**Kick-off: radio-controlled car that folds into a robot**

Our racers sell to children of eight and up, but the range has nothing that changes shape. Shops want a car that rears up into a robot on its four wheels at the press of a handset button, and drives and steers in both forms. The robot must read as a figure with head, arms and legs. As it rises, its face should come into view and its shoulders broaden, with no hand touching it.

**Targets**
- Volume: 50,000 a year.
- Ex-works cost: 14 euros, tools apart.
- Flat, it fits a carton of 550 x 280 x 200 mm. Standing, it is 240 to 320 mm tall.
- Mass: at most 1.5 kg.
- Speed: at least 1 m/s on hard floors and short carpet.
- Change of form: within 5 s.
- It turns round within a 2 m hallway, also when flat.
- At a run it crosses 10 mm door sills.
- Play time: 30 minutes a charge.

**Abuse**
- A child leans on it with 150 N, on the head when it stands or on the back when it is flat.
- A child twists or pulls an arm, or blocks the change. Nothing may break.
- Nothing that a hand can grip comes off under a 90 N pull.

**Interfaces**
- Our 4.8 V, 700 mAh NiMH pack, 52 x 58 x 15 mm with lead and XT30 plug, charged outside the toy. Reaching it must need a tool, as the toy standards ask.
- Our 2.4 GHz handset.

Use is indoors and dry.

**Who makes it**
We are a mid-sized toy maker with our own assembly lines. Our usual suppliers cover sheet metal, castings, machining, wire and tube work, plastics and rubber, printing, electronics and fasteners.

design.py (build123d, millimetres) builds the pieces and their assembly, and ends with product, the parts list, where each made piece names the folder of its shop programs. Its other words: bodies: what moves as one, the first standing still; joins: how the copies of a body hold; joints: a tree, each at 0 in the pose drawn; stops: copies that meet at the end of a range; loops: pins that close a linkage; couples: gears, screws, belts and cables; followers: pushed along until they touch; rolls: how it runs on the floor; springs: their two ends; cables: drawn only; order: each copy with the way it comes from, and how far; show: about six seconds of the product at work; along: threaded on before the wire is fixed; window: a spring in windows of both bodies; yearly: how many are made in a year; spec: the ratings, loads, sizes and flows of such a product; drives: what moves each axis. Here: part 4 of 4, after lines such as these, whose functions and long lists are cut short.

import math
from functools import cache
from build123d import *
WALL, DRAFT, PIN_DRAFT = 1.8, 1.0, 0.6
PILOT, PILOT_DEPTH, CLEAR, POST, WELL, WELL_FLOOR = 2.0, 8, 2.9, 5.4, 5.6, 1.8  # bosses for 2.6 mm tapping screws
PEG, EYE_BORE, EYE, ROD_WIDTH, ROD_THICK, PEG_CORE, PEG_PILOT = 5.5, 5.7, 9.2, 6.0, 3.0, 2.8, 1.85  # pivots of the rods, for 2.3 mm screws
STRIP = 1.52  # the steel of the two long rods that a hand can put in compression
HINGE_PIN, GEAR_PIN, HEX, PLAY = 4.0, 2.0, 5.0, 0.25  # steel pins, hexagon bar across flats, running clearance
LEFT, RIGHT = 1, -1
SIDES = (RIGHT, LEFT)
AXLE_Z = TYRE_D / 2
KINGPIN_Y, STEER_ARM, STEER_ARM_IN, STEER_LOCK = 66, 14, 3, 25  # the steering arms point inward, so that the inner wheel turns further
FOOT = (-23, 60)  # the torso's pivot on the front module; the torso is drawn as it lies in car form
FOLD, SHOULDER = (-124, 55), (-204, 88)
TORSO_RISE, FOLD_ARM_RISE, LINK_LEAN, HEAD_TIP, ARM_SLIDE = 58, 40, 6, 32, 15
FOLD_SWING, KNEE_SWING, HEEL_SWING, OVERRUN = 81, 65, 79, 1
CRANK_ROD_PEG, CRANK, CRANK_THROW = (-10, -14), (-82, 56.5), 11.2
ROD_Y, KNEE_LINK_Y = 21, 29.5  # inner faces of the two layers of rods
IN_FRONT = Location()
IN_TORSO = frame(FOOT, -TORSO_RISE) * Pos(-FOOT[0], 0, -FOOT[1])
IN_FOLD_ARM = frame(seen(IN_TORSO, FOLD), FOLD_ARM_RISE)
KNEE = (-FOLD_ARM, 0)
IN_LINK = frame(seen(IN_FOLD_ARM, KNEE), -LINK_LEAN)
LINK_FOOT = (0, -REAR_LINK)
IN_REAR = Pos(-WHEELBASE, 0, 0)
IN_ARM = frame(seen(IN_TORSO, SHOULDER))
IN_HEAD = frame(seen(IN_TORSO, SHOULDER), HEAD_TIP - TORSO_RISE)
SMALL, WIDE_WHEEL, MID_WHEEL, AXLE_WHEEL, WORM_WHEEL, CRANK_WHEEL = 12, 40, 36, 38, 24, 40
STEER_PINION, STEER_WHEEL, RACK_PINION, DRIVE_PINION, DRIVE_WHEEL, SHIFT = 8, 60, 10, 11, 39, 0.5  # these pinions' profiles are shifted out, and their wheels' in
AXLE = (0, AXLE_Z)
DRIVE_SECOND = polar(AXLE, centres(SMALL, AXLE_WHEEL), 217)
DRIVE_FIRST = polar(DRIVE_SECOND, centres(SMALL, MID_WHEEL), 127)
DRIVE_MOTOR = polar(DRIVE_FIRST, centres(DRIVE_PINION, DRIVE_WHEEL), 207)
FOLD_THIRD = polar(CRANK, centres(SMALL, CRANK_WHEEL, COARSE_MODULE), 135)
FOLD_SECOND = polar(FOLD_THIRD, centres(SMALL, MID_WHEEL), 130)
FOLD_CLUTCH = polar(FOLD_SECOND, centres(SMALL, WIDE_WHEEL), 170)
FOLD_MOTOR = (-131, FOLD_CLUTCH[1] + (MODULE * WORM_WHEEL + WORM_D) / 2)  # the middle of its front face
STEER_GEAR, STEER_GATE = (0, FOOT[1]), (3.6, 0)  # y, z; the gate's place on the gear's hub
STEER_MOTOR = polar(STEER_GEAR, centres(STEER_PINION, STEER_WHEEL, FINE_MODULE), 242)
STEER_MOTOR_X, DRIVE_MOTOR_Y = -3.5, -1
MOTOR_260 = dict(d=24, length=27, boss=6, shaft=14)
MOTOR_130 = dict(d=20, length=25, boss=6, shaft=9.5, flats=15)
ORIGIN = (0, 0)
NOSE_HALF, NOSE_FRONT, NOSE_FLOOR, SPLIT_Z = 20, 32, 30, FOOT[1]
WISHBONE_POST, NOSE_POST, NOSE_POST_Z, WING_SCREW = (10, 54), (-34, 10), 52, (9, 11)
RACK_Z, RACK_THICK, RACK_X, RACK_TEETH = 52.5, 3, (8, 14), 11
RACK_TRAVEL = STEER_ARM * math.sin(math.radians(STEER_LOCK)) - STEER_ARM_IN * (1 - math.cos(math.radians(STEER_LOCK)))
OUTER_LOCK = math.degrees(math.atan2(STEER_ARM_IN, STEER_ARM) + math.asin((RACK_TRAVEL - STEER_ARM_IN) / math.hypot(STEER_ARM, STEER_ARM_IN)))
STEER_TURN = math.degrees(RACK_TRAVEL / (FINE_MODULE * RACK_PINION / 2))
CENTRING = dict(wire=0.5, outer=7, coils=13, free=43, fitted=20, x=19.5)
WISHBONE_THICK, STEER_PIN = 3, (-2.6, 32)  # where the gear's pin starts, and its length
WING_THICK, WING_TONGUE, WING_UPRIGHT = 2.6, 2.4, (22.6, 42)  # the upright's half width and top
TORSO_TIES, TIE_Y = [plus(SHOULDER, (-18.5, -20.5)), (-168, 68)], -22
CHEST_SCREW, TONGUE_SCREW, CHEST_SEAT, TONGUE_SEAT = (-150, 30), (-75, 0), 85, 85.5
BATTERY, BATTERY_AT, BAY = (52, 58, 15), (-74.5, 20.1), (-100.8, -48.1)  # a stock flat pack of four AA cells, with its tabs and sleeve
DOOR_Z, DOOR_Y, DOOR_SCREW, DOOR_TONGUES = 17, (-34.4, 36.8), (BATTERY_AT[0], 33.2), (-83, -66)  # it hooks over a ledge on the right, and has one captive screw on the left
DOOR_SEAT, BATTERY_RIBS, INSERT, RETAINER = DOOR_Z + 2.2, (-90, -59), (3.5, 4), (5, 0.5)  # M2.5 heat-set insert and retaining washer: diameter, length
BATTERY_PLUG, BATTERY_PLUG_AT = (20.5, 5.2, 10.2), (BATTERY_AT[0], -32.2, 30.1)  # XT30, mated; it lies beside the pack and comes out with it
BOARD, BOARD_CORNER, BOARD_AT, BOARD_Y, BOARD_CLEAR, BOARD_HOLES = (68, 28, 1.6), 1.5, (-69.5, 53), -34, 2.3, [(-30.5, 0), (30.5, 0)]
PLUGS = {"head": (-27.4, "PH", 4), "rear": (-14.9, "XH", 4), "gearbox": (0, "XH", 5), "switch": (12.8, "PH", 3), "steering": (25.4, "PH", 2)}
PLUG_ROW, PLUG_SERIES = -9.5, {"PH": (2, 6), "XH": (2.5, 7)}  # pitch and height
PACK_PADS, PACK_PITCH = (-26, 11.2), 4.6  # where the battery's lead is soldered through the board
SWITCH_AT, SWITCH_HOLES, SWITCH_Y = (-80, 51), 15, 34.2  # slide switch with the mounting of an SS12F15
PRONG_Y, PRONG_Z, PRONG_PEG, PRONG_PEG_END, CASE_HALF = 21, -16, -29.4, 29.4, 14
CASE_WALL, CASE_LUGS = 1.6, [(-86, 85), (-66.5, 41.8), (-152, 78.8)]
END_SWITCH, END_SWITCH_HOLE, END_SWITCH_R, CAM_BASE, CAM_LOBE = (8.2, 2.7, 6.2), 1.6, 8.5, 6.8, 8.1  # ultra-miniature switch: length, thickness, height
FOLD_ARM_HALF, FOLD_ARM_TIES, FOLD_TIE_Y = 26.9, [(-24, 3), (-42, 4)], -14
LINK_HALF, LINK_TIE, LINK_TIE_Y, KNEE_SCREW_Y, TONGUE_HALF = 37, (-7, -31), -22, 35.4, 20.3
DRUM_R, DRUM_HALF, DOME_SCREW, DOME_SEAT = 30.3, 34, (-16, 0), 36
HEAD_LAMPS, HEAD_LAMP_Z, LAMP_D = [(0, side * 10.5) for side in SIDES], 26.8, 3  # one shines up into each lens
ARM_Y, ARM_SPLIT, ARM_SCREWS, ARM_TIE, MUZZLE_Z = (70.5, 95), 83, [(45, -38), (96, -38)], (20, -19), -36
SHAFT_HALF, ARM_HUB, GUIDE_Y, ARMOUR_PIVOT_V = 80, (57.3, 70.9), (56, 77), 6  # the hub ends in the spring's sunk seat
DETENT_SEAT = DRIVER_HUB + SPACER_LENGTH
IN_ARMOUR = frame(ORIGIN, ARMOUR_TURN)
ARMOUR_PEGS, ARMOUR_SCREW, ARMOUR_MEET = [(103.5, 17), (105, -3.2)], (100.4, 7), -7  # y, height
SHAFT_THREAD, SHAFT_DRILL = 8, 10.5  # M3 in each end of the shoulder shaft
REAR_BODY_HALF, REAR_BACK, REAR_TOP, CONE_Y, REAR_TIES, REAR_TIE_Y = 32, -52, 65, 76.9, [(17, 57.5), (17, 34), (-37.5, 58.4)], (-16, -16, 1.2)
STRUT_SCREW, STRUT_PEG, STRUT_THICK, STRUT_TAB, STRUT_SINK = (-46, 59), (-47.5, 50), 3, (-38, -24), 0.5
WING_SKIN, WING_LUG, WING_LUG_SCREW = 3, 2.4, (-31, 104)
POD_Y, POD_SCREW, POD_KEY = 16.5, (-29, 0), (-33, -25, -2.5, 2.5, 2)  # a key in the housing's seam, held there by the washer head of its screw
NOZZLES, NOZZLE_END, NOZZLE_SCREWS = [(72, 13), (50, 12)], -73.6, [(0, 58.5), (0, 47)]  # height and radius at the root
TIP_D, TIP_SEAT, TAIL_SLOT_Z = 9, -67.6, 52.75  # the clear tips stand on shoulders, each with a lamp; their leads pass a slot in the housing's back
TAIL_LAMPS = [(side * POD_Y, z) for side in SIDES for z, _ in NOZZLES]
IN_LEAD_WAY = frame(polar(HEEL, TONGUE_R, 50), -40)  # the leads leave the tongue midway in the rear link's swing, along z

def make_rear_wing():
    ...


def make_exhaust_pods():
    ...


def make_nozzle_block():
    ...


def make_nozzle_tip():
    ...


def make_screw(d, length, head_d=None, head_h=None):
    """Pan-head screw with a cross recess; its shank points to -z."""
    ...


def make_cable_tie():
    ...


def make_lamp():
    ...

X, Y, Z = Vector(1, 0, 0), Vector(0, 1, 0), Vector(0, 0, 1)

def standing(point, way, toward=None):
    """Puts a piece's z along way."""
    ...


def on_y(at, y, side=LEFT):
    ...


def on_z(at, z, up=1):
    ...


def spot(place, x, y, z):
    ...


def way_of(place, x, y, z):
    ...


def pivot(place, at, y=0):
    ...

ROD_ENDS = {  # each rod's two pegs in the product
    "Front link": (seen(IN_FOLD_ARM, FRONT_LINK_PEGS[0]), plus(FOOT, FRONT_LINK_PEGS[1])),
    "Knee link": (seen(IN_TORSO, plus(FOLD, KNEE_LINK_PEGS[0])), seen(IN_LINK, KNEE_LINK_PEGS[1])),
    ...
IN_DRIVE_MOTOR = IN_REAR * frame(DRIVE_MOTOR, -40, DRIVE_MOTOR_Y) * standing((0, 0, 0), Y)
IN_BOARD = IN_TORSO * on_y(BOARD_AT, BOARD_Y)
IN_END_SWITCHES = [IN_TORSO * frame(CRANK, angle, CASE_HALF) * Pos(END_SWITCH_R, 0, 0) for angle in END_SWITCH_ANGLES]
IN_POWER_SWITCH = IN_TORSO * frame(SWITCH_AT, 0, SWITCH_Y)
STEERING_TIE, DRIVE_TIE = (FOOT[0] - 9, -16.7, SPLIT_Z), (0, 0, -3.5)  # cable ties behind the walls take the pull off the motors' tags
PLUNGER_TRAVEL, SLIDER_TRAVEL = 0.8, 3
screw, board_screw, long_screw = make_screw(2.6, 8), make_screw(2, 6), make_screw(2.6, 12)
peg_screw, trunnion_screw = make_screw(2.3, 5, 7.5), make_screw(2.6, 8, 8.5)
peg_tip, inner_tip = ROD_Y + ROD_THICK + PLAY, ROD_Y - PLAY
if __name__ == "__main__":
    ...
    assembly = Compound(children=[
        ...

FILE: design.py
        IN_REAR * make_rear_wing(),  # Rear wing-1
        IN_REAR * make_exhaust_pods(),  # Exhaust pods-1
        IN_REAR * make_nozzle_block(),  # Nozzle block-1
        *[IN_REAR * standing((TIP_SEAT, *at), -X) * make_nozzle_tip() for at in TAIL_LAMPS],  # Nozzle tip
        *[IN_REAR * standing((TIP_SEAT + 1, *at), -X) * make_lamp() for at in TAIL_LAMPS],  # Lamp
        standing(STEERING_TIE, Y, Z) * make_cable_tie(),  # Cable tie-1
        IN_REAR * IN_LEAD_WAY * standing(DRIVE_TIE, Z, Y) * make_cable_tie(),  # Cable tie-2
        on_z(NOSE_POST, NOSE_POST_Z - WELL_FLOOR, -1) * screw,  # Screw-1
        *[on_z((WISHBONE_POST[0], side * WISHBONE_POST[1]), NOSE_POST_Z + WELL_FLOOR) * screw for side in SIDES],  # Screw
        *[on_z((WING_SCREW[0], side * WING_SCREW[1]), NOSE_FLOOR - WING_TONGUE, -1) * screw for side in SIDES],  # Screw
        *[IN_TORSO * on_y(at, WELL_FLOOR) * screw for at in CASE_LUGS],  # Screw
        *[IN_TORSO * on_y(at, y + WELL_FLOOR) * screw for at, y in zip(TORSO_TIES, (TIE_Y - 9, TIE_Y))],  # Screw
        *[IN_TORSO * on_z((CHEST_SCREW[0], side * CHEST_SCREW[1]), CHEST_SEAT + WELL_FLOOR) * screw for side in SIDES],  # Screw
        IN_TORSO * on_z(TONGUE_SCREW, TONGUE_SEAT + WELL_FLOOR) * screw,  # Screw-13
        *[IN_FOLD_ARM * on_y(at, FOLD_TIE_Y + WELL_FLOOR) * screw for at in FOLD_ARM_TIES],  # Screw
        IN_LINK * on_y(LINK_TIE, LINK_TIE_Y + WELL_FLOOR) * screw,  # Screw-16
        IN_HEAD * on_z(DOME_SCREW, DOME_SEAT + WELL_FLOOR) * screw,  # Screw-17
        *[IN_ARM * on_y(ARM_TIE, side * (ARM_SPLIT + 1 - WELL_FLOOR), -side) * screw for side in SIDES],  # Screw
        *[IN_REAR * on_y(at, y + WELL_FLOOR) * screw for at, y in zip(REAR_TIES, REAR_TIE_Y)],  # Screw
        *[IN_REAR * on_y(STRUT_SCREW, side * (REAR_BODY_HALF + STRUT_THICK - STRUT_SINK), side) * screw for side in SIDES],  # Screw
        *[IN_REAR * on_y(WING_LUG_SCREW, side * (REAR_BODY_HALF + STRUT_THICK + WING_LUG), side) * screw for side in SIDES],  # Screw

        *[IN_ARM * IN_ARMOUR * standing((ARMOUR_MEET - WELL_FLOOR, side * ARMOUR_SCREW[0], ARMOUR_SCREW[1]), -X) * screw for side in SIDES],  # Screw
        *[IN_BOARD * on_z(at, BOARD[2]) * board_screw for at in BOARD_HOLES],  # Board screw
        *[IN_POWER_SWITCH * on_y((way * SWITCH_HOLES / 2, 0), -0.5, -1) * make_screw(2, 5) for way in (-1, 1)],  # Switch screw
        *[IN_ARM * on_y(at, side * (ARM_Y[1] - WALL - WELL_FLOOR), -side) * long_screw for side in SIDES for at in ARM_SCREWS],  # Long screw
        *[on_z((x, side * y), z + PLAY) * peg_screw for side in SIDES for x, y, z in ((0, KINGPIN_Y, SPLIT_Z + WISHBONE_THICK), (-STEER_ARM, KINGPIN_Y - STEER_ARM_IN, RACK_Z + RACK_THICK))],  # Peg screw
        *[on_y(ROD_ENDS[name][0], -inner_tip) * peg_screw for name in ("Front link", "Arm rod", "Heel link")],  # Peg screw
        *[on_y(at, inner_tip, -1) * peg_screw for at in (ROD_ENDS["Crank rod"][1], ROD_ENDS["Head rod"][0], ROD_ENDS["Heel link"][0])],  # Peg screw
        *[on_y(at, y) * peg_screw for at, y in ((ROD_ENDS["Crank rod"][0], peg_tip), (ROD_ENDS["Head rod"][1], peg_tip), (ROD_ENDS["Arm rod"][1], -inner_tip))],  # Peg screw
        *[IN_REAR * standing((REAR_BACK + WALL + 0.05, *at), X) * peg_screw for at in NOZZLE_SCREWS],  # Peg screw
        IN_REAR * on_z(POD_SCREW, REAR_TOP - WALL - 0.05, -1) * peg_screw,  # Peg screw-16
        *[on_y(ROD_ENDS["Heel link"][1], side * peg_tip, side) * peg_screw for side in SIDES],  # Peg screw
        *[on_y(ROD_ENDS["Knee link"][0], side * (KNEE_LINK_Y - PLAY), -side) * peg_screw for side in SIDES],  # Peg screw
        *[IN_FOLD_ARM * on_y(KNEE, side * KNEE_SCREW_Y, side) * trunnion_screw for side in SIDES],  # Trunnion screw
        IN_TORSO * on_y(CRANK, -CASE_HALF - PLAY, -1) * trunnion_screw,  # Trunnion screw-3
    ])

BLACK, YELLOW, WHITE, BLUE = "#141516 plastic", "#e8a81c plastic", "#e9e6dc plastic", "#1a1490 plastic"
MOULDED = {
    ("ABS", BLACK): ["Front housing lower", "Front housing upper", "Torso shell right", "Torso shell left", "Battery door", "Gear case right", "Gear case left", "Rear link right", "Rear link left",
                     "Head base", "Inner arm right", "Outer arm right", "Inner arm left", "Outer arm left", "Rear housing right", "Rear housing left", "Motor plate"],
    ("ABS", YELLOW): ["Nose cover", "Front rim", "Rear rim", "Chest cover", "Prong right", "Prong left", "Head dome", "Forearm cover right", "Forearm cover left", "Exhaust pods", "Nozzle block",
                      "Armour front right", "Armour rear right", "Armour front left", "Armour rear left"],
    ("ABS", "#4b4a4c plastic"): ["Side cap"], ("ABS", "#2a2826 plastic"): ["Chest strip"],
    ("PP", BLACK): ["Front wing"],
    ("PA6-GF30", BLACK): ["Fold arm right", "Fold arm left", "Crank", "Crank rod", "Head rod", "Shoulder lever", "Arm dog", "Wing strut right", "Wing strut left"],
    ("PC", BLUE): ["Head lens right", "Head lens left", "Visor"], ("PC", "clear"): ["Nozzle tip"],
    ("TPE", "black rubber"): ["Tyre"],
    ("acetal (POM)", BLACK): ["Steering rack", "Knee link", "Heel link", "Bush", "Arm driver"],
    ("acetal (POM)", WHITE): ["Steering gear", "Gear 40 12", "Gear 39 12", "Gear 36 12", "Worm wheel", "Crank gear"],
    ("PA6", WHITE): ["Steering pinion", "Drive pinion", "Clutch pinion", "Fold gear", "Axle gear"], ("PA6", BLACK): ["Knuckle right", "Knuckle left", "Rear wing"]}


def made(name, material, finish, **more):
    return {name: {"folder": name.lower().replace(" ", "_"), "material": material, "finish": finish, **more}}


def flanged(name, d, length, pitch, finish):
    return {"bought": "washer-head " + name, "material": "steel", "finish": finish, "grams": 0.5, "threads": [{"male": True, "d": d, "pitch": pitch, "from": [0, 0, 0], "to": [0, 0, -length]}]}


def copies(name, *numbers):
    return [f"{name}-{n}" for n in numbers]


def hinge(name, on, moves, at, axis=(0, 1, 0), **more):
    return {"name": name, "type": "hinge", "on": on, "moves": moves, "at": at, "axis": list(axis), **more}


def slide(name, on, moves, at, axis, span, **more):
    return {"name": name, "type": "slide", "on": on, "moves": moves, "at": at, "axis": list(axis), "range": span, **more}


def geared(follows, drive, ratio, *between):
    return {"follows": follows, "drive": drive, "ratio": ratio, "between": list(between)}


def put(names, way=None, travel=60, **more):
    return {"put": [names] if isinstance(names, str) else names, **({"from": list(way), "travel": travel} if way else {}), **more}


def group(name, *steps):
    return {"group": name, "steps": list(steps)}


def wires(d, *stations):
    """A red and a black wire through stations (body, place, point, direction, the way from the pair's middle to the red one)."""
    return [{"d": d, "finish": colour + " plastic", "through": [[body, spot(place, *[a + side * b for a, b in zip(at, apart)]), way_of(place, *way)] for body, place, at, way, apart in stations]} for colour, side in (("red", 1), ("black", -1))]


def pair(d, plug, pins, *stations):
    """Two wires from two poles of one of the board's plugs."""
    x, series, poles = PLUGS[plug]
    pitch, height = PLUG_SERIES[series]
    middle, apart = x + (sum(pins) - poles + 1) / 2 * pitch, (pins[0] - pins[1]) / 2 * pitch
    return wires(d, ("torso", IN_BOARD, (middle, PLUG_ROW, BOARD[2] + height), (0, 0, 1), (apart, 0, 0)), *stations)


def alongside(stations):
    """The same way for a second pair, which lies across the first."""
    return [(body, place, at, way, tuple(Vector(way).cross(Vector(apart)).normalized() * 0.9)) for body, place, at, way, apart in stations]


def inside(body, place):
    return lambda at, way, apart=(0, 0, 0.7): (body, place, at, way, apart)


MID_ROD, MID_STRIP = ROD_Y + ROD_THICK / 2, ROD_Y + STRIP / 2
RODS = {  # body: its copy, the links at its first and second peg, its y
    "crank rod": ("Crank rod-1", "crank", "fold arm", MID_ROD), "front link": ("Front link-1", "fold arm", "front", -MID_STRIP),
    "right knee link": ("Knee link-1", "torso", "rear link", -KNEE_LINK_Y - ROD_THICK / 2), "left knee link": ("Knee link-2", "torso", "rear link", KNEE_LINK_Y + ROD_THICK / 2),
    "right heel link": ("Heel link-1", "fold arm", "rear", -MID_ROD), "left heel link": ("Heel link-2", "fold arm", "rear", MID_ROD),
    "arm rod": ("Arm rod-1", "fold arm", "shoulder shaft", -MID_STRIP), "head rod": ("Head rod-1", "fold arm", "head", MID_ROD)}
HANDS = (("right", RIGHT, 1), ("left", LEFT, 2))
UP, DOWN, FROM_LEFT, FROM_RIGHT, AHEAD, BEHIND = (0, 0, 1), (0, 0, -1), (0, 1, 0), (0, -1, 0), (1, 0, 0), (-1, 0, 0)
CHEST_UP, CHEST_DOWN, TORSO_AHEAD, HEAD_UP, HEAD_DOWN, HEAD_BEHIND = way_of(IN_TORSO, *UP), way_of(IN_TORSO, *DOWN), way_of(IN_TORSO, *AHEAD), way_of(IN_HEAD, *UP), way_of(IN_HEAD, *DOWN), way_of(IN_HEAD, *BEHIND)
ARMOUR_AHEAD, ARMOUR_BEHIND = way_of(IN_ARMOUR, *AHEAD), way_of(IN_ARMOUR, *BEHIND)


def rod_end(copy, end, y):
    x, z = ROD_ENDS[copy[:-2]][end]
    return [x, y, z]


def wheel_group(name, rim, tyre, side):
    return group(name, put(rim), put(tyre, (0, side, 0)))


def prong_step(hand, side):
    return put(f"Prong {hand}-1", path=[[0, -side * 4.6, 0], [-20 * v for v in TORSO_AHEAD]])


def arm_steps(hand, side, n):
    out, inward = (0, side, 0), (0, -side, 0)
    return [group(f"{hand} arm", put(f"Outer arm {hand}-1"), put(f"Inner arm {hand}-1", inward), put(f"Forearm cover {hand}-1", out), put([f"Screw-{17 + n}", *copies("Long screw", 2 * n - 1, 2 * n)], inward, 40)),
            put(f"Arm dog-{n}", out), put(f"Arm driver-{n}", out), put(f"Shaft spacer-{n}", out), put(f"@{hand} arm", out), put(f"Detent spring-{n}", out), put(f"Arm spring-{n}", out), put(f"Shaft screw-{n}", out),
            put(f"Armour front {hand}-1", ARMOUR_AHEAD, 40), put(f"Armour rear {hand}-1", ARMOUR_BEHIND, 40), put(f"Screw-{26 + n}", ARMOUR_BEHIND, 40)]


torso, front, head = inside("torso", IN_TORSO), inside("front", IN_FRONT), inside("head", IN_HEAD)
fold_arm, rear_link, rear = inside("fold arm", IN_FOLD_ARM), inside("rear link", IN_LINK), inside("rear", IN_REAR)
lead_way = inside("rear", IN_REAR * IN_LEAD_WAY)
SIDEWAYS, ENDWAYS = (0, 0.7, 0), (0.7, 0, 0)


def along_plug(x):
    return torso((BATTERY_PLUG_AT[0] + x, *BATTERY_PLUG_AT[1:]), AHEAD, (0, 0, 2.5))


def at_tail_lamp(at, way):
    return rear((TIP_SEAT + 5, *at), way, (0, 1.25, 0))


def at_head_lamp(at):
    return head((*at, HEAD_LAMP_Z - 4), UP, (1.25, 0, 0))


def end_switch_leads(n, pins, *stations):
    """Across the gear case's nose to one of the end switches."""
    place = IN_END_SWITCHES[n]
    return pair(0.8, "gearbox", pins, torso((-64.5, -17, 66 + 2 * n), (0, 1, 0.3), (0.5, 0, 0)), torso((-64.5 - n, 9, 68 + 2 * n), FROM_LEFT, (0.5, 0, 0)), *stations,
                ("torso", place, (END_SWITCH[2], END_SWITCH[1] / 2, 0), BEHIND, (0, 0, 2.8)))


TO_HEAD = [torso((-104, -20, 68), (-1, 0, 1), SIDEWAYS), torso((-116, -19.5, 75), BEHIND, SIDEWAYS), torso((-160, -18.5, 76), BEHIND, SIDEWAYS), torso((-186, -13, 74), BEHIND, SIDEWAYS),
           head((-9, -12, -8), (-1, 0, 1), SIDEWAYS), head((-10, -12, 8), (0.5, 0, 1), SIDEWAYS)]
# The rear module's leads cross the fold and the knee on their axes, and lie in a loop in the rear link, which gives the heel its slack
TO_REAR = [torso((-93, -18.5, 61), (-1, 0.2, -0.3)), torso((-106, -17, 57), BEHIND), torso((FOLD[0] + 5, -12, FOLD[1]), (-0.6, 1, 0), ENDWAYS), fold_arm((0, -4, 0), FROM_LEFT, ENDWAYS),
           fold_arm((-9, 6, -2), (-1, 0.2, -0.3)), fold_arm((-24, 8, -6), BEHIND), fold_arm((-44, 8, -5), (-1, 0, 0.2)), fold_arm((KNEE[0], 0, 0), FROM_RIGHT), rear_link((3, -9, -8), (0.4, -0.3, -1), ENDWAYS),
           rear_link((6, -14, -22), DOWN, ENDWAYS), rear_link((0.5, -9, -36), (0, 1, -1), ENDWAYS), lead_way((0, 0, 1), DOWN, SIDEWAYS), lead_way(DRIVE_TIE, DOWN, SIDEWAYS), rear((37, -4, 54.5), (-1, -0.4, -0.3), SIDEWAYS)]

product = {
    "name": "Folding radio-controlled robot racer",
    "yearly": 50000,
    "pieces": {
        **{k: v for (material, finish), names in MOULDED.items() for name in names for k, v in made(name, material, finish).items()},
        **made("Worm", "brass C360", "brass"), **made("Stub pin", "cold-heading steel C10C", "zinc steel"), **made("Foot pin", "cold-heading steel C10C", "zinc steel"),
        **made("Front link", "steel DC01", "blackened steel"), **made("Arm rod", "steel DC01", "blackened steel"),
        **made("Rear axle", "free-cutting steel 11SMnPb30", "blackened steel"),
        **made("Shoulder shaft", "free-cutting steel 11SMnPb30", "blackened steel", threads=[{"male": False, "d": 3, "pitch": 0.5, "from": [0, side * SHAFT_HALF, 0], "to": [0, side * (SHAFT_HALF - SHAFT_THREAD), 0]} for side in SIDES]),
        **made("Shaft spacer", "aluminium 6063-T6", "aluminium"), **made("Neck spacer", "aluminium 6063-T6", "aluminium"),
        **made("Detent spring", "spring steel", "steel"), **made("Centring spring", "spring steel", "steel"), **made("Clutch spring", "spring steel", "steel"), **made("Arm spring", "spring steel", "steel"),
        **made("Main board", "FR4", "green plastic"),
        "Motor": {"bought": "brushed DC motor size 260, 4.8 V, 12000 rpm, 2.2 A and 7.3 mN m stall, knurled shaft, 100 nF across its tags", "material": "steel", "finish": "zinc steel", "grams": 27},
        "Rotor": {"bought": "brushed DC motor size 260, 4.8 V, 12000 rpm, 2.2 A and 7.3 mN m stall, knurled shaft, 100 nF across its tags", "material": "steel", "finish": "steel", "grams": 1},
        "Steering motor": {"bought": "brushed DC motor size 130, 4.8 V, 12000 rpm, 1 A and 3.1 mN m stall, knurled shaft, 100 nF across its tags", "material": "steel", "finish": "zinc steel", "grams": 16},
        "Steering rotor": {"bought": "brushed DC motor size 130, 4.8 V, 12000 rpm, 1 A and 3.1 mN m stall, knurled shaft, 100 nF across its tags", "material": "steel", "finish": "steel", "grams": 0.9},
        "Battery": {"bought": "NiMH battery pack 4.8 V 700 mAh, four AA cells, 52 x 58 x 15, with lead and keyed plug", "material": "steel", "finish": "green plastic", "grams": 84},
        "Battery plug": {"bought": "keyed plug and socket XT30, 2 poles, 15 A", "material": "PA6", "finish": YELLOW, "grams": 1.8},
        "Cable tie": {"bought": "cable tie 2.5 x 100, trimmed", "material": "PA6", "finish": BLACK, "grams": 0.1},
        "Power switch": {"bought": "panel slide switch, holes 15 apart, 0.5 A", "material": "steel", "finish": "zinc steel", "grams": 1},
        "Power slider": {"bought": "panel slide switch, holes 15 apart, 0.5 A", "material": "PA6", "finish": BLACK, "grams": 0.2},
        "End switch": {"bought": "ultra-miniature micro switch 8.2 x 2.7 x 6.2, 30 V 0.5 A", "material": "PA6", "finish": BLACK, "grams": 0.3},
        "End switch plunger": {"bought": "ultra-miniature micro switch 8.2 x 2.7 x 6.2, 30 V 0.5 A", "material": "PA6", "finish": "red plastic", "grams": 0.02},
        "Lamp": {"bought": "LED 3", "finish": "clear"},
        "Link pin": {"bought": "grooved pin ISO 8741 4 x 10", "material": "steel", "finish": "zinc steel", "grams": 1},
        "Fold gear pin": {"bought": "hardened dowel pin DIN 6325 2 x 28", "material": "steel", "finish": "steel", "grams": 0.7},
        "Heel pin": {"bought": "ISO2338 4x70"}, "Gear pin": {"bought": "ISO2338 2x32"}, "Clutch washer": {"bought": "ISO7089 M5"},
        "Door screw": {"bought": "ISO7045 M2.5x8"}, "Door insert": {"bought": "INSERT M2.5x4"},
        "Door screw retainer": {"bought": "nylon retaining washer for M2.5 captive screws, 5 x 0.5", "material": "PA6", "finish": WHITE, "grams": 0.01},
        "Screw": {"bought": "TAPPING 2.6x8", "finish": "blackened steel"}, "Board screw": {"bought": "TAPPING 2x6"}, "Long screw": {"bought": "TAPPING 2.6x12", "finish": "blackened steel"},
        "Switch screw": {"bought": "TAPPING 2x5"},
        "Peg screw": flanged("tapping screw 2.3 x 5", 2.3, 5, -1.04, "zinc steel"), "Trunnion screw": flanged("tapping screw 2.6 x 8", 2.6, 8, -1.17, "zinc steel"),
        "Shaft screw": flanged("machine screw M3 x 6 with locking patch", 3, 6, 0.5, "zinc steel")},
    "bodies": {
        "front": ["Front housing lower-1"],
        **{f"{hand} knuckle": [f"Knuckle {hand}-1", *copies("Peg screw", 2 * n - 1, 2 * n)] for hand, _, n in HANDS},
        **{f"{hand} front wheel": [f"Front rim-{n}", f"Tyre-{n}", f"Stub pin-{n}"] for hand, _, n in HANDS},
        "rack": ["Steering rack-1"], "steering gear": ["Steering gear-1"], "steering rotor": ["Steering rotor-1", "Steering pinion-1"],
        "torso": ["Torso shell right-1", "Torso shell left-1", "Foot pin-1", *copies("Side cap", 1, 2), "Chest cover-1", "Chest strip-1", "Prong right-1", "Prong left-1", "Battery-1", "Battery plug-1", "Battery door-1", "Main board-1", "Power switch-1",
                  "Door screw-1", "Door screw retainer-1", "Door insert-1", *copies("Peg screw", 19, 20),
                  "Gear case right-1", "Gear case left-1", "Motor-1", "Clutch spring-1", *copies("Fold gear pin", 1, 2, 3), *copies("End switch", 1, 2), *copies("Screw", *range(6, 14)), *copies("Board screw", 1, 2), *copies("Switch screw", 1, 2)],
        "power slider": ["Power slider-1"], "robot plunger": ["End switch plunger-1"], "car plunger": ["End switch plunger-2"],
        "fold rotor": ["Rotor-1", "Worm-1"], "second fold gear": ["Gear 40 12-1"], "third fold gear": ["Fold gear-1"],
        "clutch": ["Worm wheel-1", "Clutch pinion-1", "Clutch washer-1"],
        "crank": ["Crank gear-1", "Crank-1", "Trunnion screw-3", "Peg screw-11"],
        "fold arm": ["Fold arm right-1", "Fold arm left-1", *copies("Screw", 14, 15), *copies("Peg screw", *range(5, 11)), *copies("Trunnion screw", 1, 2)],
        "rear link": ["Rear link right-1", "Rear link left-1", "Heel pin-1", "Screw-16"],
        **{body: [rod[0]] for body, rod in RODS.items()},
        "shoulder shaft": ["Shoulder shaft-1", "Shoulder lever-1", "Neck spacer-1", *copies("Shaft spacer", 1, 2), *copies("Detent spring", 1, 2), *copies("Bush", 1, 2), *copies("Arm dog", 1, 2), *copies("Shaft screw", 1, 2), *copies("Arm spring", 1, 2),
                           "Peg screw-13", *copies("Arm driver", 1, 2)],
        "head": ["Head base-1", "Head dome-1", "Head lens right-1", "Head lens left-1", "Visor-1", *copies("Lamp", 1, 2), "Screw-17", "Peg screw-12"],
        **{f"{hand} arm": [f"Inner arm {hand}-1", f"Outer arm {hand}-1", f"Forearm cover {hand}-1", f"Armour front {hand}-1", f"Armour rear {hand}-1", *copies("Screw", 17 + n, 26 + n), *copies("Long screw", 2 * n - 1, 2 * n)] for hand, _, n in HANDS},
        "rear": ["Rear housing right-1", "Rear housing left-1", "Motor-2", *copies("Gear pin", 2, 3), "Wing strut right-1", "Wing strut left-1", "Rear wing-1", "Exhaust pods-1", "Nozzle block-1", *copies("Nozzle tip", 1, 2, 3, 4),
                 "Motor plate-1", *copies("Lamp", 3, 4, 5, 6), "Cable tie-2", *copies("Screw", *range(20, 27)), *copies("Peg screw", *range(14, 19))],
        "drive rotor": ["Rotor-2", "Drive pinion-1"], "first drive gear": ["Gear 39 12-1"], "second drive gear": ["Gear 36 12-1"],
        "rear axle": ["Rear axle-1", "Axle gear-1", *copies("Bush", 3, 4), *copies("Rear rim", 1, 2), *copies("Tyre", 3, 4)]},
    "joins": [[a, b, "press"] for a, b in [
        # On a knurl or grooves
        ("Link pin-1", "Front housing lower-1"), ("Foot pin-1", "Torso shell right-1"), ("Steering pinion-1", "Steering rotor-1"), ("Worm-1", "Rotor-1"), ("Drive pinion-1", "Rotor-2"), ("Door insert-1", "Torso shell left-1"),
        *[pair for _, _, n in HANDS for pair in ((f"Stub pin-{n}", f"Front rim-{n}"), (f"Rear rim-{n}", "Rear axle-1"))],
        # A tyre is stretched over its rim's flange into the channel
        *[pair for _, _, n in HANDS for pair in ((f"Tyre-{n}", f"Front rim-{n}"), (f"Tyre-{n + 2}", f"Rear rim-{n}"))]]]
             + [[a, b, "glue"] for a, b in [
                 ("Nose cover-1", "Front housing upper-1"), ("Chest strip-1", "Chest cover-1"), *[(lamp, "Head base-1") for lamp in copies("Lamp", 1, 2)], *[(f"Lamp-{n + 2}", f"Nozzle tip-{n}") for n in range(1, 5)],
                 *[(lens, "Head dome-1") for lens in ("Head lens right-1", "Head lens left-1", "Visor-1")], *[(f"Nozzle tip-{n}", "Nozzle block-1") for n in range(1, 5)],
                 *[pair for hand, _, n in HANDS for pair in ((f"Side cap-{n}", f"Torso shell {hand}-1"), (f"Prong {hand}-1", f"Torso shell {hand}-1"), (f"End switch-{n}", "Gear case left-1"))]]],
    "joints": [
        *[hinge(f"{hand} kingpin", "front", f"{hand} knuckle", [0, side * KINGPIN_Y, AXLE_Z], UP, range=sorted([side * STEER_LOCK, -side * OUTER_LOCK])) for hand, side, _ in HANDS],
        *[hinge(f"{hand} front wheel", f"{hand} knuckle", f"{hand} front wheel", [0, side * KINGPIN_Y, AXLE_Z]) for hand, side, _ in HANDS],
        slide("rack", "front", "rack", [sum(RACK_X) / 2, 0, RACK_Z + RACK_THICK / 2], FROM_LEFT, [-RACK_TRAVEL, RACK_TRAVEL]),
        hinge("steering", "front", "steering gear", [6, *STEER_GEAR], AHEAD, range=[-STEER_TURN, STEER_TURN]),
        hinge("steering rotor", "front", "steering rotor", [STEER_MOTOR_X, *STEER_MOTOR], AHEAD),
        # The crank's dead centres end the next six ranges, up to a degree short of the figures here
        hinge("foot", "front", "torso", pivot(IN_FRONT, FOOT), range=[-TORSO_RISE - OVERRUN, 0]),
        hinge("fold", "torso", "fold arm", pivot(IN_TORSO, FOLD), range=[0, FOLD_SWING + OVERRUN]),
        hinge("knee", "fold arm", "rear link", pivot(IN_FOLD_ARM, KNEE), range=[0, KNEE_SWING + OVERRUN]),
        hinge("heel", "rear link", "rear", pivot(IN_LINK, LINK_FOOT), range=[-HEEL_SWING - OVERRUN, 0]),
        hinge("shoulder", "torso", "shoulder shaft", pivot(IN_TORSO, SHOULDER), range=[0, TORSO_RISE + OVERRUN]),
        hinge("neck", "torso", "head", pivot(IN_TORSO, SHOULDER), range=[0, HEAD_TIP + OVERRUN]),
        *[slide(f"{hand} arm", "shoulder shaft", f"{hand} arm", pivot(IN_ARM, ORIGIN, side * ARM_HUB[1]), (0, side, 0), [-ARM_SLIDE, 0]) for hand, side, _ in HANDS],
        # The crank turns one way, half a turn for each change of form; the controller stops it 0.1 s after its cam has closed an end switch
        hinge("crank", "torso", "crank", pivot(IN_TORSO, CRANK)),
        hinge("third fold gear", "torso", "third fold gear", pivot(IN_TORSO, FOLD_THIRD)),
        hinge("second fold gear", "torso", "second fold gear", pivot(IN_TORSO, FOLD_SECOND)),
        hinge("clutch", "torso", "clutch", pivot(IN_TORSO, FOLD_CLUTCH)),
        hinge("fold rotor", "torso", "fold rotor", pivot(IN_TORSO, FOLD_MOTOR), TORSO_AHEAD),
        *[hinge(body, on, body, rod_end(copy, 0, y)) for body, (copy, on, _, y) in RODS.items()],
        *[slide(name, "torso", name, spot(place, 0, END_SWITCH[1] / 2, 0), way_of(place, *AHEAD), span) for name, place, span in zip(("robot plunger", "car plunger"), IN_END_SWITCHES, ([-PLUNGER_TRAVEL, 0], [0, PLUNGER_TRAVEL]))],
        slide("power", "torso", "power slider", spot(IN_POWER_SWITCH, 0, 0, 0), TORSO_AHEAD, [-SLIDER_TRAVEL, 0], holds_by=["Power slider-1", "Power switch-1"]),
        hinge("rear axle", "rear", "rear axle", pivot(IN_REAR, AXLE)),
        hinge("second drive gear", "rear", "second drive gear", pivot(IN_REAR, DRIVE_SECOND, 12)),
        hinge("first drive gear", "rear", "first drive gear", pivot(IN_REAR, DRIVE_FIRST, 8)),
        hinge("drive rotor", "rear", "drive rotor", pivot(IN_REAR, DRIVE_MOTOR))],
    "loops": [{"between": [body, other], "at": rod_end(copy, 1, y), "axis": list(FROM_LEFT)} for body, (copy, _, other, y) in RODS.items()]
             + [{"between": ["rack", f"{hand} knuckle"], "type": "slot", "at": [-STEER_ARM, side * (KINGPIN_Y - STEER_ARM_IN), RACK_Z + RACK_THICK / 2], "axis": list(UP), "along": list(AHEAD)} for hand, side, _ in HANDS],
    "couples": [
        geared("second drive gear", "rear axle", -AXLE_WHEEL / SMALL, "Gear 36 12-1", "Axle gear-1"),
        geared("first drive gear", "second drive gear", -MID_WHEEL / SMALL, "Gear 39 12-1", "Gear 36 12-1"),
        geared("drive rotor", "first drive gear", -DRIVE_WHEEL / DRIVE_PINION, "Drive pinion-1", "Gear 39 12-1"),
        geared("third fold gear", "crank", -CRANK_WHEEL / SMALL, "Fold gear-1", "Crank gear-1"),
        geared("second fold gear", "third fold gear", -MID_WHEEL / SMALL, "Gear 40 12-1", "Fold gear-1"),
        geared("clutch", "second fold gear", -WIDE_WHEEL / SMALL, "Clutch pinion-1", "Gear 40 12-1"),
        geared("fold rotor", "clutch", -WORM_WHEEL, "Worm-1", "Worm wheel-1"),
        geared("rack", "steering", RACK_TRAVEL / STEER_TURN, "Steering rack-1", "Steering gear-1"),
        geared("steering rotor", "steering", -STEER_WHEEL / STEER_PINION, "Steering pinion-1", "Steering gear-1")],
    "followers": [{"joint": f"{hand} arm", "between": [f"Inner arm {hand}-1", f"Torso shell {hand}-1"], "toward": -1} for hand, _, _ in HANDS]
                 + [{"joint": name, "between": [f"End switch plunger-{n}", "Crank-1"], "toward": -1} for n, name in ((1, "robot plunger"), (2, "car plunger"))],
    "stops": [{"joint": "rack", "at": side * RACK_TRAVEL, "between": ["Steering rack-1", "Front housing lower-1"]} for side in SIDES],
    "springs": [
        {"copy": "Centring spring-1", "window": True, **{end: [body, [CENTRING["x"], side * CENTRING["fitted"] / 2, RACK_Z + RACK_THICK / 2]] for end, body, side in (("from", "front", RIGHT), ("to", "rack", LEFT))}},
        {"copy": "Clutch spring-1", "from": ["clutch", pivot(IN_TORSO, FOLD_CLUTCH, 3.2)], "to": ["torso", pivot(IN_TORSO, FOLD_CLUTCH, CASE_HALF - CASE_WALL)]},
        *[{"copy": f"Detent spring-{n}", **{end: ["shoulder shaft", pivot(IN_ARM, ORIGIN, side * y)] for end, y in (("from", DETENT_SEAT), ("to", SHAFT_HALF))}} for _, side, n in HANDS],
        *[{"copy": f"Arm spring-{n}", "from": [f"{hand} arm", pivot(IN_ARM, ORIGIN, side * ARM_HUB[1])], "to": ["shoulder shaft", pivot(IN_ARM, ORIGIN, side * SHAFT_HALF)]} for hand, side, n in HANDS]],
    "drives": [
        {"joint": "rear axle", "by": ["Motor-2", "Rotor-2"], "rated": 0.048, "peak": 0.18, "speed": 1600},  # 33.7 : 1, 1.3 m/s; the tightest turn asks half of the peak
        {"joint": "crank", "by": ["Motor-1", "Rotor-1"], "rated": 0.5, "peak": 1.0, "speed": 60},  # 800 : 1; the clutch sets the peak, below the motor's 1.35
        {"joint": "steering", "by": ["Steering motor-1", "Steering rotor-1"], "rated": 0.0063, "peak": 0.021, "speed": 6400}],  # 42 : 1 at the kingpins; full power for 0.3 s, then 40 % duty holds it on the rack's stop
    "rolls": {"along": [1, 0, 0], "wheels": [["right front wheel", "Tyre-1"], ["left front wheel", "Tyre-2"], ["rear axle", "Tyre-3", "Tyre-4"]], "driven_by": "rear axle"},
    # Supply: VBAT is 4.8 V from the NiMH pack, through its XT30 plug, a lead soldered to J6, a 3.5 A resettable fuse and the 20 V power MOSFET Q13; 3.2 A at starting, as the fold and the drive never run together.
    # The slide switch (J4) carries only the gate of Q13, and so cuts everything.
    # +3V3, 35 mA, comes from the regulator U1 and feeds the controller U2 and the radio U3. U2 reads the two end switches (J3).
    # The lamps run on VBAT: Q14 lights the two white head lamps (J1, 5 mA each), and Q15 the four red tail lamps (J2, 16 mA in all).
    # H-bridges of 4 A MOSFETs on VBAT: Q1-Q4 run the fold motor (J3, 3 A socket, 2.2 A stalled), Q5-Q8 the drive motor (J2, 3 A socket, 2.2 A), Q9-Q12 the steering motor (J5, 2 A socket, 1 A).
    # Fold and drive return through the shunt R13. U2 cuts a motor that takes over 1.5 A for 1 s, or over 1 A for 20 s, and keeps it off for 10 s; it stops the fold after 6 s without an end switch.
    # Leads that cross a hinge are cut 15 mm longer than they are drawn, and the battery's 40 mm, so that its plug comes out of the bay
    "cables": [
        *pair(0.8, "head", (0, 1), *TO_HEAD, at_head_lamp(HEAD_LAMPS[0])),
        *pair(0.8, "head", (2, 3), *alongside(TO_HEAD), head((0, -2, 15), FROM_LEFT, ENDWAYS), head((0, 3, 15), FROM_LEFT, ENDWAYS), at_head_lamp(HEAD_LAMPS[1])),
        *pair(1.2, "gearbox", (0, 1), torso((-82, -16.5, 66), BEHIND), torso((-96, -16.2, 65.5), BEHIND), torso((-106, -16.5, 70), (-1, 0, 1)), torso((-120, -17.5, 78.5), BEHIND), torso((-158, -17.5, 82), BEHIND),
              torso((-168, -8, 86), FROM_LEFT), torso((FOLD_MOTOR[0] - MOTOR_260["length"] - 2, 0, FOLD_MOTOR[1] - 9), AHEAD)),
        *end_switch_leads(0, (2, 3), torso((-72, 15.4, 73), (-1, 0, 0.4), (0, 0, 0.5))),
        *end_switch_leads(1, (4, 3), torso((-63, 15.4, 58), DOWN, (0.5, 0, 0)), torso((-66, 15.4, 42), (-0.6, 0, -1), (0.5, 0, 0))),
        *pair(1.2, "rear", (0, 1), *TO_REAR, rear((17, -10, 45), (-1, -0.3, -0.2), SIDEWAYS),
              rear((0, -16, 39), (-1, -0.4, -0.3), SIDEWAYS), rear((-14, -25, 31), (-1, -0.4, 0)), ("rear", IN_DRIVE_MOTOR, (11, 0, -MOTOR_260["length"] - 1), BEHIND, (0, 1.5, 0))),
        *pair(0.8, "rear", (2, 3), *alongside(TO_REAR), rear((17, -6, 44), (-1, 0, -0.6), SIDEWAYS), rear((-4, -6, 30.5), (-1, 0, -0.3), SIDEWAYS), rear((-24, -3, 28.6), (-1, 0.3, 0), SIDEWAYS),
              rear((-42, 10, 33), (-0.5, 0.4, 1), SIDEWAYS), rear((-46, 14.5, 46), (-0.1, 0, 1), SIDEWAYS), rear((REAR_BACK + 1, 15, TAIL_SLOT_Z), BEHIND, SIDEWAYS), at_tail_lamp(TAIL_LAMPS[3], BEHIND)),
        *wires(0.8, at_tail_lamp(TAIL_LAMPS[3], AHEAD), *[rear((REAR_BACK + 1, y, TAIL_SLOT_Z), FROM_RIGHT, (0, 0, 0.45)) for y in (7, -7)], at_tail_lamp(TAIL_LAMPS[1], BEHIND)),
        *[wire for upper, lower in (TAIL_LAMPS[:2], TAIL_LAMPS[2:]) for wire in wires(0.8, at_tail_lamp(lower, AHEAD), rear((REAR_BACK - 1.5, upper[0], 61.5), UP, SIDEWAYS), at_tail_lamp(upper, BEHIND))],
        *wires(1.5, ("torso", IN_BOARD, (*PACK_PADS, BOARD[2]), UP, (PACK_PITCH / 2, 0, 0)), torso((-95.5, -27.5, 38.5), DOWN, (1, 0, 0)), torso((-96.5, -31, 34.5), (0, -0.6, -1), (1, 0, 0.4)),
               along_plug(-16), along_plug(-BATTERY_PLUG[0] / 2)),
        *wires(1.5, along_plug(BATTERY_PLUG[0] / 2), along_plug(16.5), torso((-52.5, -BATTERY[1] / 2, 27.6), FROM_LEFT, (0, 0, 1))),
        # The next two leads lie in loops, and are plugged while the left shell and the front module lie beside their places
        *pair(0.8, "switch", (0, 1), torso((-63, -22.5, 66), (-1, 0.4, 0.6)), torso((-66.5, -8, 72.6), FROM_LEFT, ENDWAYS), torso((-66.5, 22, 72.6), FROM_LEFT, ENDWAYS), torso((-66, 31, 62), DOWN, ENDWAYS),
              torso((-66, 34, 48), DOWN, ENDWAYS), torso((-78, 34, 41), BEHIND), torso((-96, 31.5, 46), UP, ENDWAYS), torso((SWITCH_AT[0] - 5.3, SWITCH_Y - 4.5, SWITCH_AT[1]), AHEAD, (0, 0, -1.5))),
        *pair(1.2, "steering", (0, 1), torso((-36, -23.4, 67), (1, 0, 0.2)), torso((-21, -24.5, 67.3), AHEAD), torso((-15, -30, 66), FROM_RIGHT), torso((-21, -35.5, 67.3), BEHIND), torso((-31, -34, 63), (-0.4, 0.3, -1), ENDWAYS),
              front((STEERING_TIE[0], -22, SPLIT_Z), FROM_LEFT), front(STEERING_TIE, FROM_LEFT), front((-35, -10, 56), (0, 1, -0.8)),
              front((STEER_MOTOR_X - MOTOR_130["length"], STEER_MOTOR[0], STEER_MOTOR[1] + 7), AHEAD, (0, 2, 0)))],
    "order": [
        put("Torso shell right-1"), put("Main board-1", FROM_LEFT), put(copies("Board screw", 1, 2), FROM_LEFT), prong_step("right", RIGHT), put(["Knee link-1", "Battery plug-1", "Bush-1"], FROM_LEFT), put("Peg screw-19", FROM_LEFT),
        put("Shoulder shaft-1", FROM_LEFT, 120), put("Shoulder lever-1", FROM_LEFT, 120), put("Neck spacer-1", FROM_LEFT, 120),
        group("right fold arm", put("Fold arm right-1"), put(["Front link-1", "Arm rod-1"], FROM_LEFT), put(copies("Peg screw", 5, 6), FROM_LEFT)), put("@right fold arm", FROM_LEFT, 120),
        put("Peg screw-13", FROM_LEFT),
        group("right rear link", put("Rear link right-1"), put("Heel pin-1", FROM_LEFT)), put("@right rear link", FROM_RIGHT, 130), put("Trunnion screw-1", FROM_RIGHT, 20),
        group("rear",
              put("Rear housing right-1"), put(copies("Gear pin", 2, 3), FROM_LEFT),
              group("drive motor", put(["Motor-2", "Rotor-2"]), put("Motor plate-1", FROM_LEFT, 20), put("Drive pinion-1", FROM_LEFT, 15)), put("@drive motor", FROM_LEFT),
              put("Gear 39 12-1", FROM_LEFT), put("Gear 36 12-1", FROM_LEFT), put("Bush-3", FROM_RIGHT, 40), put("Rear axle-1", FROM_LEFT, 200), put("Axle gear-1", FROM_LEFT, 100),
              group("nozzles", put("Nozzle block-1"), put(copies("Nozzle tip", 1, 2, 3, 4), BEHIND, 10), put([*copies("Lamp", 3, 4, 5, 6), *copies("Peg screw", 14, 15)], AHEAD, 25)), put("@nozzles", FROM_LEFT, 90),
              group("pods", put("Exhaust pods-1"), put("Peg screw-16", DOWN, 10)), put("@pods", FROM_LEFT, 90), put("Cable tie-2", FROM_LEFT),
              put("Rear housing left-1", FROM_LEFT, 120), put(copies("Screw", 20, 21, 22), FROM_LEFT), put("Bush-4", FROM_LEFT, 40),
              put("Wing strut right-1", FROM_RIGHT, 20), put("Wing strut left-1", FROM_LEFT, 20), put("Screw-23", FROM_RIGHT, 20), put("Screw-24", FROM_LEFT, 20), put("Rear wing-1", UP),
              put("Screw-25", FROM_RIGHT, 20), put("Screw-26", FROM_LEFT, 20), put("Heel link-1", FROM_RIGHT, 20), put("Peg screw-17", FROM_RIGHT, 20)),
        put("@rear", FROM_LEFT, 250), put("Peg screw-7", FROM_LEFT),
        group("head",
              put("Head base-1"), *[put(f"Lamp-{n}", path=[[5.5 * v for v in HEAD_DOWN], [0, side * 30, 0]]) for _, side, n in HANDS],
              group("dome", put("Head dome-1"), put(["Head lens right-1", "Head lens left-1"], HEAD_DOWN, 30), put("Visor-1", path=[[5 * v for v in HEAD_BEHIND], [30 * v for v in HEAD_DOWN]])), put("@dome", HEAD_UP), put("Screw-17", HEAD_UP)),
        put("@head", FROM_LEFT, 160), put("Bush-2", FROM_LEFT, 80),
        # The leads of the rear module, the head and the gearbox are plugged before the gearbox is lowered over their sockets
        group("gearbox",
              put("Gear case right-1"), put(copies("Fold gear pin", 1, 2, 3), FROM_LEFT), put("Gear 40 12-1", FROM_LEFT), put("Clutch pinion-1", FROM_LEFT), put("Fold gear-1", FROM_LEFT), put("Crank gear-1", FROM_LEFT),
              put("Worm wheel-1", FROM_LEFT), group("fold motor", put(["Motor-1", "Rotor-1"]), put("Worm-1", TORSO_AHEAD, 15)), put("@fold motor", FROM_LEFT), put("Clutch washer-1", FROM_LEFT), put("Clutch spring-1", FROM_LEFT),
              put("Gear case left-1", FROM_LEFT), put(copies("Screw", 6, 7, 8), FROM_LEFT), put(["End switch-1", "End switch plunger-1"], FROM_LEFT), put(["End switch-2", "End switch plunger-2"], FROM_LEFT),
              put("Crank-1", FROM_LEFT), put("Trunnion screw-3", FROM_RIGHT, 20)),
        put("@gearbox", FROM_LEFT, 120),
        group("left fold arm", put("Fold arm left-1"), put(["Crank rod-1", "Head rod-1", "Heel link-2"], FROM_RIGHT), put(copies("Peg screw", 8, 9, 10), FROM_RIGHT)), put("@left fold arm", FROM_LEFT, 120),
        put([*copies("Screw", 14, 15), *copies("Peg screw", 11, 12, 18)], FROM_LEFT),
        group("left shell", put("Torso shell left-1"), put("Door insert-1", CHEST_DOWN, 10), put(["Power switch-1", "Power slider-1"], FROM_RIGHT), put(copies("Switch screw", 1, 2), FROM_RIGHT),
              prong_step("left", LEFT), put("Knee link-2", FROM_RIGHT), put("Peg screw-20", FROM_RIGHT)),
        # The owner changes the pack in car form, where its door faces the floor and it drops straight out
        put("Battery-1", FROM_LEFT, 90), put("@left shell", FROM_LEFT, 130), put(copies("Screw", 9, 10), FROM_LEFT, 90), put("Side cap-1", FROM_RIGHT, 10), put("Side cap-2", FROM_LEFT, 10),
        group("door", put("Battery door-1"), put("Door screw retainer-1", CHEST_UP, 5)),

        put("@door", way_of(IN_TORSO, 0, 1, -0.1), 80, turn={"at": spot(IN_TORSO, DOOR_SCREW[0], DOOR_Y[0] - 0.2, DOOR_SEAT + 0.35), "axis": TORSO_AHEAD, "angle": -5}), put("Door screw-1", CHEST_DOWN, 12),
        put("Rear link left-1", FROM_LEFT, 130), put(["Screw-16", "Trunnion screw-2"], FROM_LEFT, 90),
        group("chest", put("Chest cover-1"), put("Chest strip-1", CHEST_UP, 10)), put("@chest", CHEST_UP), put(copies("Screw", 11, 12, 13), CHEST_UP),
        group("front",
              put("Front housing lower-1"),
              *[step for hand, side, n in HANDS for step in (group(f"{hand} knuckle", put(f"Knuckle {hand}-1"), put(f"Stub pin-{n}", (0, -side, 0), 50)), put(f"@{hand} knuckle", UP))],
              group("steering motor", put(["Steering motor-1", "Steering rotor-1"]), put("Steering pinion-1", AHEAD, 15)), put("@steering motor", UP),
              put("Steering rack-1", UP), put("Centring spring-1", UP), put(copies("Peg screw", 2, 4), UP),
              group("steering gear", put("Gear pin-1"), put("Steering gear-1", BEHIND, 25)), put("@steering gear", UP),
              put("Cable tie-1", UP), group("nose lid", put("Front housing upper-1"), put("Nose cover-1", UP)), put("@nose lid", UP), put([*copies("Screw", 2, 3), *copies("Peg screw", 1, 3)], UP),
              put("Front wing-1", AHEAD), put(copies("Screw", 1, 4, 5), DOWN, 30)),
        put("@front", AHEAD, 150), put("Foot pin-1", FROM_LEFT, 90), put("Link pin-1", FROM_RIGHT, 40),
        *[step for hand in HANDS for step in arm_steps(*hand)],
        *[step for hand, side, n in HANDS for end, tyre in (("Front", n), ("Rear", n + 2)) for step in (wheel_group(f"{hand} {end.lower()} wheel", f"{end} rim-{n}", f"Tyre-{tyre}", side), put(f"@{hand} {end.lower()} wheel", (0, side, 0)))]],
    "show": [{"move": {"rear axle": 240}, "seconds": 0.8}, {"move": {"crank": 180}, "seconds": 2}, {"move": {"steering": STEER_TURN}, "seconds": 0.3}, {"move": {"steering": -STEER_TURN}, "seconds": 0.4},
             {"move": {"steering": 0, "rear axle": 600}, "seconds": 0.8}, {"move": {"crank": 360}, "seconds": 2}],
    "spec": {"grams": 1200, "size": [352, 250, 275], "volts": 4.8},
}
